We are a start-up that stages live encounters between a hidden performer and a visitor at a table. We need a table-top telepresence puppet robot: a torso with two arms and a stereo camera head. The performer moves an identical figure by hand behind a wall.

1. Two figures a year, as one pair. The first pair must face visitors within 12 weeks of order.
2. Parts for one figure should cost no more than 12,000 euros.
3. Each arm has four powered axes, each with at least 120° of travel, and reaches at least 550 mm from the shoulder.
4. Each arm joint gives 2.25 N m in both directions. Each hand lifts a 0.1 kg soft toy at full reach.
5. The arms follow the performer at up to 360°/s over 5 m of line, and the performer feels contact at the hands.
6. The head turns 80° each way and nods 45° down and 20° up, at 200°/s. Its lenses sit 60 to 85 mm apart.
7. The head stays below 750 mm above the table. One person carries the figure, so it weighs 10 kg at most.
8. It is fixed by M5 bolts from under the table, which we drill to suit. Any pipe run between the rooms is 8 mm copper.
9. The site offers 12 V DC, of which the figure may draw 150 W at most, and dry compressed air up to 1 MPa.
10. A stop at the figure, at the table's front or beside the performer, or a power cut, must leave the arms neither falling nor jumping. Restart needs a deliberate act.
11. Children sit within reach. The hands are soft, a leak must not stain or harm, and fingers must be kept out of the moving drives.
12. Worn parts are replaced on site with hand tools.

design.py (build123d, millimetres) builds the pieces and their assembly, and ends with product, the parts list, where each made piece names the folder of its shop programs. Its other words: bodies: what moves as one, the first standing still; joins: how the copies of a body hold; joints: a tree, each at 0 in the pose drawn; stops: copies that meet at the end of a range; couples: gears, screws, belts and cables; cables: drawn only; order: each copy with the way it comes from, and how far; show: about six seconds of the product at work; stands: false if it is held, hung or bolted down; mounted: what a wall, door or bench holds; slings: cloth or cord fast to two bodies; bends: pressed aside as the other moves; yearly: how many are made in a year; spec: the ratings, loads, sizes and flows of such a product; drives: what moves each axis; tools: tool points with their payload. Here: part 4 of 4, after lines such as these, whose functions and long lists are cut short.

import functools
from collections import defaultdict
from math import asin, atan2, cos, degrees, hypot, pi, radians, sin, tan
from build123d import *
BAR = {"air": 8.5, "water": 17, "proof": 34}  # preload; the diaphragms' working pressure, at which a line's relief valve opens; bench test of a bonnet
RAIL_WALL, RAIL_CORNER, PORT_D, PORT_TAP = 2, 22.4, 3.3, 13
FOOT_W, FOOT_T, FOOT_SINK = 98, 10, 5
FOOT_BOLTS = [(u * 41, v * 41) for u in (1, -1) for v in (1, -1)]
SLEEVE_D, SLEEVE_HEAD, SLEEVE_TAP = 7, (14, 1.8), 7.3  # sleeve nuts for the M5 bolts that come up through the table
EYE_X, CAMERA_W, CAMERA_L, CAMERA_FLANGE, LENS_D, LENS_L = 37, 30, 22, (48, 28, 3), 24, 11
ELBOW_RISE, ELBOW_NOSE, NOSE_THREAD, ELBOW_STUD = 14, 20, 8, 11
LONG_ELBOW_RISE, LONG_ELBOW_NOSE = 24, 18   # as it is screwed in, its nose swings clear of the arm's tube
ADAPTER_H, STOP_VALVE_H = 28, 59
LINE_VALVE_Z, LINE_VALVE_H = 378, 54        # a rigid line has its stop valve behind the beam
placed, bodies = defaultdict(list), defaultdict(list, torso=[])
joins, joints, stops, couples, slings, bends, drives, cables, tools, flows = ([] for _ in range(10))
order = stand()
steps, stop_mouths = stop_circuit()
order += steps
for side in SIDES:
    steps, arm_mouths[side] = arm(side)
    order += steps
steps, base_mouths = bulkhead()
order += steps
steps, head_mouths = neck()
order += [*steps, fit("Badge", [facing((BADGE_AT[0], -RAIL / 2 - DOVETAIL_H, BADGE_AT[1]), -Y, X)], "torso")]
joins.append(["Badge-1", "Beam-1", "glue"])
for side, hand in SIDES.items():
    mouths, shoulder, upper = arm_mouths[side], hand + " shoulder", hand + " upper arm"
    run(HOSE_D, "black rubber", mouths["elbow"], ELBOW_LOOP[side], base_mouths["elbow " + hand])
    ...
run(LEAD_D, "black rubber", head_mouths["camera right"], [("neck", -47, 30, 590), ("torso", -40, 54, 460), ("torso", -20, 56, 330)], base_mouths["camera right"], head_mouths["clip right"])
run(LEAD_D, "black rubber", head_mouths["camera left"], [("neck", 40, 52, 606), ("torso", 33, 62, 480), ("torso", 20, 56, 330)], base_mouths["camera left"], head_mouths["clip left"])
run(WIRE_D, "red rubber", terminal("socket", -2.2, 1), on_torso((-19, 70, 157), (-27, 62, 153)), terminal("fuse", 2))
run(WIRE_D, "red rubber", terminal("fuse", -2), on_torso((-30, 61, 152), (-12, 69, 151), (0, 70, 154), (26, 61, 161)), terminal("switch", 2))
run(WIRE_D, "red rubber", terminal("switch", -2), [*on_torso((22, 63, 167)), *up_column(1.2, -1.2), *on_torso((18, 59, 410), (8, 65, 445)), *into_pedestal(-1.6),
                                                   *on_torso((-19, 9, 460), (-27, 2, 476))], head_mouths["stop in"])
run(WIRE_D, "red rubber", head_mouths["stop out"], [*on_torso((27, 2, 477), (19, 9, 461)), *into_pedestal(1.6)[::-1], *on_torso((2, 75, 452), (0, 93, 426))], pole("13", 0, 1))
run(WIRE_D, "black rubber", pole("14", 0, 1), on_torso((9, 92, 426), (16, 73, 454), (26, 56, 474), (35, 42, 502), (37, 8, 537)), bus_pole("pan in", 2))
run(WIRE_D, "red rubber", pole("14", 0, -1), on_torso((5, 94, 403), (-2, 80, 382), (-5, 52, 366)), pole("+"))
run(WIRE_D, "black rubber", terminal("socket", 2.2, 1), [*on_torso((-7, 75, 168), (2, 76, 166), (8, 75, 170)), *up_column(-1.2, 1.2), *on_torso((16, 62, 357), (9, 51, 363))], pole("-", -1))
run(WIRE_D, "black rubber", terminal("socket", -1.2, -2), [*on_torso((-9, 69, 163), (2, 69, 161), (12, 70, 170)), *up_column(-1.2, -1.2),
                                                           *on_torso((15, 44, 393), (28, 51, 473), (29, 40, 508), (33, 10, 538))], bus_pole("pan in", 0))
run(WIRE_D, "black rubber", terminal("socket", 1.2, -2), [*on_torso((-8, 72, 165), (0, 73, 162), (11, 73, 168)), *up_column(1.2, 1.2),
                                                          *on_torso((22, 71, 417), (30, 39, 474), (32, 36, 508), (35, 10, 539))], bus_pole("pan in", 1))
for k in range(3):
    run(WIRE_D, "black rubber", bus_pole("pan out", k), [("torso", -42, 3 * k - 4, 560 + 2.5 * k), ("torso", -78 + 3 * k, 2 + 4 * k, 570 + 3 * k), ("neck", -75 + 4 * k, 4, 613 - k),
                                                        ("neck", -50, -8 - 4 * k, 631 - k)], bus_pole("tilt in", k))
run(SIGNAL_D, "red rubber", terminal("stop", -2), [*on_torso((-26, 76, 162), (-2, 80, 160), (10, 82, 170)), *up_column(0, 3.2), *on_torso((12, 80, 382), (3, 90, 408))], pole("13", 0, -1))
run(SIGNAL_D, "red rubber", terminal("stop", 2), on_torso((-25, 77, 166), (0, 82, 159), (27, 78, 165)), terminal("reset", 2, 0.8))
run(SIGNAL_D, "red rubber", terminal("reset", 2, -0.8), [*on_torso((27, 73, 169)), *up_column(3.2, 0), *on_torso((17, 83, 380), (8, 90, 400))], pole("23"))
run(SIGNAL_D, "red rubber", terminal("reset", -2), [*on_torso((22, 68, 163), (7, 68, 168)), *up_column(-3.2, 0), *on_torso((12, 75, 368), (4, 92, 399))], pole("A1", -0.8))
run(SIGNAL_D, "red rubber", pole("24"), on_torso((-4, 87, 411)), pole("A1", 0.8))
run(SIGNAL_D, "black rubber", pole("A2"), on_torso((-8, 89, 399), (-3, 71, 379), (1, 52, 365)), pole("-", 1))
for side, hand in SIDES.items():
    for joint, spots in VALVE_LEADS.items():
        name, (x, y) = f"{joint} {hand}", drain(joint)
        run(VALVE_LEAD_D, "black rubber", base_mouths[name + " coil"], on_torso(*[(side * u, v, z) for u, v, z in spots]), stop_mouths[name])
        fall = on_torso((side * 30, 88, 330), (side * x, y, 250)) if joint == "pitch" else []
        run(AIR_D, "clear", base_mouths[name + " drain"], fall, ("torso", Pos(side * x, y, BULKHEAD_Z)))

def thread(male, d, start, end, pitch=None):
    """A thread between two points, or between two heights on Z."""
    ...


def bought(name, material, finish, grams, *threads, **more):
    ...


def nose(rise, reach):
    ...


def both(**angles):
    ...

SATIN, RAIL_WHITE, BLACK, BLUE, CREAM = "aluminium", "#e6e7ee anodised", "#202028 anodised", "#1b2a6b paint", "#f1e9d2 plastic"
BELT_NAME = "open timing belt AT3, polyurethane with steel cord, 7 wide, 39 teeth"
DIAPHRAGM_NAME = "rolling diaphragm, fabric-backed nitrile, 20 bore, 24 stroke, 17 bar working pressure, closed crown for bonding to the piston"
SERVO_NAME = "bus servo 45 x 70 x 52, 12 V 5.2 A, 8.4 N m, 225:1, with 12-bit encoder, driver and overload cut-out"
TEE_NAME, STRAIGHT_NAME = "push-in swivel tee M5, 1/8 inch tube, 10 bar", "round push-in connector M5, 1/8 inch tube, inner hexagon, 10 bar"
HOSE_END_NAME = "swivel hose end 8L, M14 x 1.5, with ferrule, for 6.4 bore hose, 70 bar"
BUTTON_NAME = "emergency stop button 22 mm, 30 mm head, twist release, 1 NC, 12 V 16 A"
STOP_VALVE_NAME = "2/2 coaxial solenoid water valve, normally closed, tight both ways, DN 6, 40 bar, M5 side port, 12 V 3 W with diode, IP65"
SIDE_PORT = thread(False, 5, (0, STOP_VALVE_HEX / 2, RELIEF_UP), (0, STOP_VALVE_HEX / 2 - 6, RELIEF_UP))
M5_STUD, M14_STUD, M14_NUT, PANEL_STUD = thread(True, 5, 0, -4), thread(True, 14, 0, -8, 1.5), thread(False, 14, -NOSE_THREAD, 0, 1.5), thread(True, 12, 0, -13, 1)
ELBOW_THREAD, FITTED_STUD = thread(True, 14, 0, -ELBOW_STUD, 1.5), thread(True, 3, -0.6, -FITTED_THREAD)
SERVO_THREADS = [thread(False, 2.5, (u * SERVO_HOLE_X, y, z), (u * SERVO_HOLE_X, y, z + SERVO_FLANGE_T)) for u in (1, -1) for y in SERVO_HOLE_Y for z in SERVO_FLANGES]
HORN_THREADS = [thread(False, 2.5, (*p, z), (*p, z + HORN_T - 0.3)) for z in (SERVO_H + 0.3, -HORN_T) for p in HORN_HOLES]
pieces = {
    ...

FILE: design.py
    "Pitch belt": bought(BELT_NAME + ", pitch joint", "TPU", "#a5483e rubber", 1.6, flexible=True),
    "Abduction belt": bought(BELT_NAME + ", abduction joint", "TPU", "#a5483e rubber", 1.6, flexible=True),
    "Twist belt": bought(BELT_NAME + ", twist joint", "TPU", "#a5483e rubber", 1.6, flexible=True),
    "Elbow belt": bought(BELT_NAME + ", elbow joint", "TPU", "#a5483e rubber", 1.6, flexible=True),
    "Diaphragm mid": bought(DIAPHRAGM_NAME + ", rolled half way", "rubber NBR", "black rubber", 1.3),
    "Diaphragm out": bought(DIAPHRAGM_NAME + ", rolled out", "rubber NBR", "black rubber", 1.3),
    "Diaphragm in": bought(DIAPHRAGM_NAME + ", rolled in", "rubber NBR", "black rubber", 1.3),
    "Diaphragm well out": bought(DIAPHRAGM_NAME + ", rolled well out", "rubber NBR", "black rubber", 1.3),
    "Diaphragm well in": bought(DIAPHRAGM_NAME + ", rolled well in", "rubber NBR", "black rubber", 1.3),
    "Diaphragm far out": bought(DIAPHRAGM_NAME + ", rolled far out", "rubber NBR", "black rubber", 1.3),
    "Diaphragm far in": bought(DIAPHRAGM_NAME + ", rolled far in", "rubber NBR", "black rubber", 1.3),
    "Upper tube": bought("roll-wrapped carbon fibre tube 12 x 8, cut to 84, one end slit, both ends drilled", "carbon fibre", "#1c1c1e plastic", 8),
    "Forearm tube": bought("roll-wrapped carbon fibre tube 12 x 10, cut to 283 and cross-drilled", "carbon fibre", "#1c1c1e plastic", 15),
    "Loop patch": bought("self-adhesive disc of soft loop tape, 20 mm", "PA6", "#e2665a rubber", 0.2, flexible=True),
    "Pan servo": bought(SERVO_NAME, "PA6-GF30", "#26262c plastic", 145, *SERVO_THREADS),
    "Pan horn": bought(SERVO_NAME, "aluminium", "aluminium", 10, *HORN_THREADS[:8]),
    "Tilt servo": bought(SERVO_NAME + ", with idler", "PA6-GF30", "#26262c plastic", 145, *SERVO_THREADS),
    "Tilt horn": bought(SERVO_NAME + ", with idler", "aluminium", "aluminium", 17, *HORN_THREADS),
    "Bus plug": bought("keyed three-pole servo bus plug, 3 mm pitch, 12.5 A a contact, for 1.3 mm2 wire", "PA6", "white plastic", 0.8),
    "Camera": bought("cased USB board camera, 5 V 2 W, S-mount", "aluminium", "#161618 paint", 32, thread(False, 12, CAMERA_L, CAMERA_L - 7, 0.5)),
    "Lens": bought("wide-angle lens, M12 x 0.5", "aluminium", "#101012 plastic", 11, thread(True, 12, 0, -5, 0.5)),
    "USB plug": bought("micro USB plug, moulded on its lead", "PVC", "black plastic", 3),
    "Lead clip": bought("nylon P-clip 6 mm, 10 wide, M4, black", "PA6", "black plastic", 0.65, flexible=True),
    "Clip spacer": bought("aluminium round spacer M4 x 5, plain, outside 8", "aluminium", "aluminium", 0.48),
    "Stop button body": bought(BUTTON_NAME, "PA6", "yellow plastic", 14, thread(True, 22, -0.5, -13, 1.5)),
    "Stop button head": bought(BUTTON_NAME, "PA6", "red plastic", 9),
    "Stop button nut": bought(BUTTON_NAME, "PA6", "grey plastic", 4, thread(False, 22, -RAIL_WALL, -RAIL_WALL - 6, 1.5)),
    "Stop button contact": bought(BUTTON_NAME, "PA6", "grey plastic", 17),
    "Tee stem": bought(TEE_NAME, "brass", "nickel", 4, M5_STUD),
    "Tee body": bought(TEE_NAME, "acetal (POM)", "black plastic", 2),
    "Straight fitting": bought(STRAIGHT_NAME, "brass", "nickel", 6, M5_STUD),
    "Fitting collar": bought(STRAIGHT_NAME, "acetal (POM)", "black plastic", 0.15),

    "Relief valve": bought("air relief valve M5, set to 9.5 bar", "brass", "brass", 12, M5_STUD),
    "Dump valve": bought("3/2 toggle air valve, M5 stud, 0.8 orifice, non-return push-in inlet, 0.5 bar check valve in the exhaust, 10 bar", "brass", "nickel", 30, M5_STUD),
    "Water elbow": bought("adjustable elbow, M14 x 1.5 stud with O-ring to 8L, 70 bar", "aluminium", BLACK, 11, ELBOW_THREAD, nose(ELBOW_RISE, ELBOW_NOSE)),
    "Long elbow": bought("long adjustable elbow, M14 x 1.5 stud with O-ring to 8L, 70 bar", "aluminium", BLACK, 12, ELBOW_THREAD, nose(LONG_ELBOW_RISE, LONG_ELBOW_NOSE)),
    "Hose nut": bought(HOSE_END_NAME, "aluminium", BLACK, 8, M14_NUT),
    "Hose ferrule": bought(HOSE_END_NAME, "stainless steel", "stainless steel", 2),
    "Line nut": bought("tube nut 8L with cutting ring, M14 x 1.5", "aluminium", BLUE, 7, M14_NUT),
    "Adapter": bought("straight adapter, M14 x 1.5 stud with seal to 8L", "aluminium", BLUE, 13, M14_STUD, thread(True, 14, ADAPTER_H, ADAPTER_H - NOSE_THREAD - 1, 1.5)),
    "Stop valve": bought(STOP_VALVE_NAME + ", M14 x 1.5 stud and port", "stainless steel", "nickel", 125, M14_STUD, thread(False, 14, STOP_VALVE_H, STOP_VALVE_H - 10, 1.5), SIDE_PORT),
    "Line valve": bought(STOP_VALVE_NAME + ", 8L ends", "stainless steel", "nickel", 90, thread(True, 14, 0, NOSE_THREAD + 1, 1.5), thread(True, 14, LINE_VALVE_H, LINE_VALVE_H - NOSE_THREAD - 1, 1.5), SIDE_PORT),
    "Water relief valve": bought("water relief valve M5, push-in outlet, set to 17 bar, 20 ml/s at 18 bar", "brass", "nickel", 10, M5_STUD),
    "Union": bought("bulkhead union M20 x 1.5, M14 port to 10L", "brass", "brass", 85, thread(True, 20, 0, 14.5, 1.5), thread(False, 14, 14.5, 4.5, 1.5), thread(True, 16, -44, -29.5, 1.5)),
    "Union nut": bought("bulkhead lock nut M20 x 1.5", "brass", "brass", 11, thread(False, 20, 0, 7, 1.5)),
    "Riser nut": bought("long tube nut 10L with cutting ring, M16 x 1.5", "brass", "brass", 34, thread(False, 16, 12.5, 0, 1.5)),
    "Supply socket": bought("keyed panel socket M12 x 1, 4 poles, 12 V 16 A", "brass", "nickel", 9, PANEL_STUD),
    "Power switch": bought("latching push switch M12 x 1, 12 V 16 A", "brass", "nickel", 10, PANEL_STUD),
    "Stop socket": bought("keyed panel socket M12 x 1, 2 poles, 12 V 4 A, for the lead of the remote stop buttons", "brass", "nickel", 9, PANEL_STUD),
    "Reset button": bought("momentary push button M12 x 1, 1 NO, 12 V 2 A", "stainless steel", "stainless steel", 7, PANEL_STUD),
    "Relay": bought("flange relay, 2 NO force-guided contacts 12 V 16 A, coil 12 V 1 W with diode", "PBT-GF30 V0", "black plastic", 38),
    "Relay plug": bought("keyed six-pole relay plug, 16 A a contact", "PA6", "black plastic", 5),
    "Splitter": bought("eight-way splitter, keyed two-pole sockets, 12 V, with a 3 A fuse and screw terminals", "PA6", "black plastic", 16),
    "Valve plug": bought("keyed two-pole plug, 3 A, crimped on the valve's lead", "PA6", "white plastic", 0.4),
    "Grommet": bought("rubber grommet for a 12 mm hole, 12 x 8, 2 mm panel", "rubber", "black rubber", 0.95, flexible=True),
    "Fuse holder": bought("panel fuse holder M12 x 1, 16 A, with a slow 8 A fuse 5 x 20", "bakelite", "black plastic", 7, PANEL_STUD),
    "USB coupler": bought("USB panel coupler M12 x 1, with the camera lead plugged in", "PA6", "black plastic", 8, PANEL_STUD),
    "Black screw M3x10": {"bought": "ISO4762 M3x10"},
    "Button screw M2.5x5": {"bought": "ISO7380 M2.5x5", "finish": "stainless steel"},
    "Button screw M2.5x6": {"bought": "ISO7380 M2.5x6", "finish": "stainless steel"},
    "Button screw M4x12": {"bought": "ISO7380 M4x12", "finish": "stainless steel"},
    "Button screw M4x16": {"bought": "ISO7380 M4x16"},
    "Countersunk screw M3x6": {"bought": "ISO10642 M3x6", "finish": "stainless steel"},
    "Screw M2.5x25": {"bought": "ISO4762 M2.5x25", "finish": "stainless steel"},
    "Screw M2.5x30": {"bought": "ISO4762 M2.5x30", "finish": "stainless steel"},
    "Screw M2.5x6": {"bought": "ISO4762 M2.5x6", "finish": "stainless steel"},
    "Screw M2x10": {"bought": "ISO4762 M2x10", "finish": "stainless steel"},
    "Screw M2x8": {"bought": "ISO4762 M2x8", "finish": "stainless steel"},
    "Screw M3x10": {"bought": "ISO4762 M3x10", "finish": "stainless steel"},
    "Screw M3x12": {"bought": "ISO4762 M3x12", "finish": "stainless steel"},
    "Screw M3x14": {"bought": "ISO4762 M3x14", "finish": "stainless steel"},
    "Screw M4x12": {"bought": "ISO4762 M4x12", "finish": "stainless steel"},
    "Screw M4x16": {"bought": "ISO4762 M4x16", "finish": "stainless steel"},
    "Screw M4x6": {"bought": "ISO4762 M4x6", "finish": "stainless steel"},
    "Set screw M3x4": {"bought": "ISO4026 M3x4", "finish": "stainless steel"},
    "Set screw M3x10": {"bought": "ISO4026 M3x10", "finish": "stainless steel"},
    "Shoulder screw 4x4": bought("low-head shoulder screw 4 x 4, M3 x 4, stainless", "stainless steel", "stainless steel", 1.0, FITTED_STUD),
    "Shoulder screw 4x6": bought("low-head shoulder screw 4 x 6, M3 x 4, stainless", "stainless steel", "stainless steel", 1.2, FITTED_STUD),
    "Shoulder screw 4x10": bought("low-head shoulder screw 4 x 10, M3 x 4, stainless", "stainless steel", "stainless steel", 1.6, FITTED_STUD),
    "Disc spring": bought("disc spring DIN 2093 A, 8 x 4.2 x 0.4, 210 N, stainless", "stainless spring steel 301", "stainless steel", 0.11, flexible=True),
    "Shim": bought("shim ring 4 x 8 x 0.5, stainless, DIN 988", "stainless steel", "stainless steel", 0.15),
    "Nut M2.5": {"bought": "ISO4032 M2.5", "finish": "stainless steel"},
    "Nut M3": {"bought": "ISO4032 M3", "finish": "stainless steel"},
    "Nut M4": {"bought": "ISO4032 M4"},
    "Sleeve nut": bought("sleeve nut M5 x 10, flat head 14, hexagon socket 4, steel", "mild steel S235", "zinc steel", 3.9, thread(False, 5, -FOOT_T, SLEEVE_TAP - FOOT_T)),
    "Washer M4": {"bought": "ISO7089 M4"},
    "Dowel": {"bought": "ISO2338 2x8", "finish": "stainless steel"},  # water runs over the joints when a line is flushed
    "Stop bar": bought("hardened dowel pin 4 h6 x 38", "stainless steel 420", "stainless steel", 3.7),
}

product = {
    "name": "An air and water telepresence torso",
    "yearly": 2,
    "pieces": pieces,
    "bodies": dict(bodies),
    "joins": joins,
    "joints": joints,
    "stops": stops,
    "couples": couples,
    "slings": slings,
    "bends": bends,
    "drives": drives,
    "tools": tools,
    "cables": cables,
    "order": order,
    "stands": False,
    "mounted": ["Foot-1", *[f"Sleeve nut-{k + 1}" for k in range(len(FOOT_BOLTS))]],
    "show": [{"move": both(pitch=(20, 20), spread=(18, 18), twist=(-55, -15), elbow=(10, 10), pan=-27, tilt=-15), "seconds": 1.3},
             {"move": both(pitch=(22, 24), spread=(0, 0), twist=(-28, 12), elbow=(0, 0), pan=-27, tilt=-20), "seconds": 1},
             {"move": both(pitch=(40, 42), spread=(0, 0), twist=(-26, 14), elbow=(35, 35), pan=-27, tilt=15), "seconds": 1.3},
             {"move": both(pitch=(75, 20), spread=(35, 15), twist=(-70, -10), elbow=(25, 15), pan=-65, tilt=25), "seconds": 1.4},
             {"move": both(pitch=(0, 0), spread=(0, 0), twist=(0, 0), elbow=(0, 0), pan=0, tilt=0), "seconds": 1.6}],
    "spec": {"grams": 7000,
             "volts": 12, "watts": 97,  # both servos at their drivers' limit of 3 A, the eight stop valves and the relay
             "flows": flows,
             "loads": [{"in": "Water bonnet-1", "bar": BAR["proof"]}, {"in": "Air bonnet-1", "bar": BAR["air"]},
                       *[{"joint": drive["joint"], "newton_metres": drive["rated"]} for drive in drives[:4]]]},
}
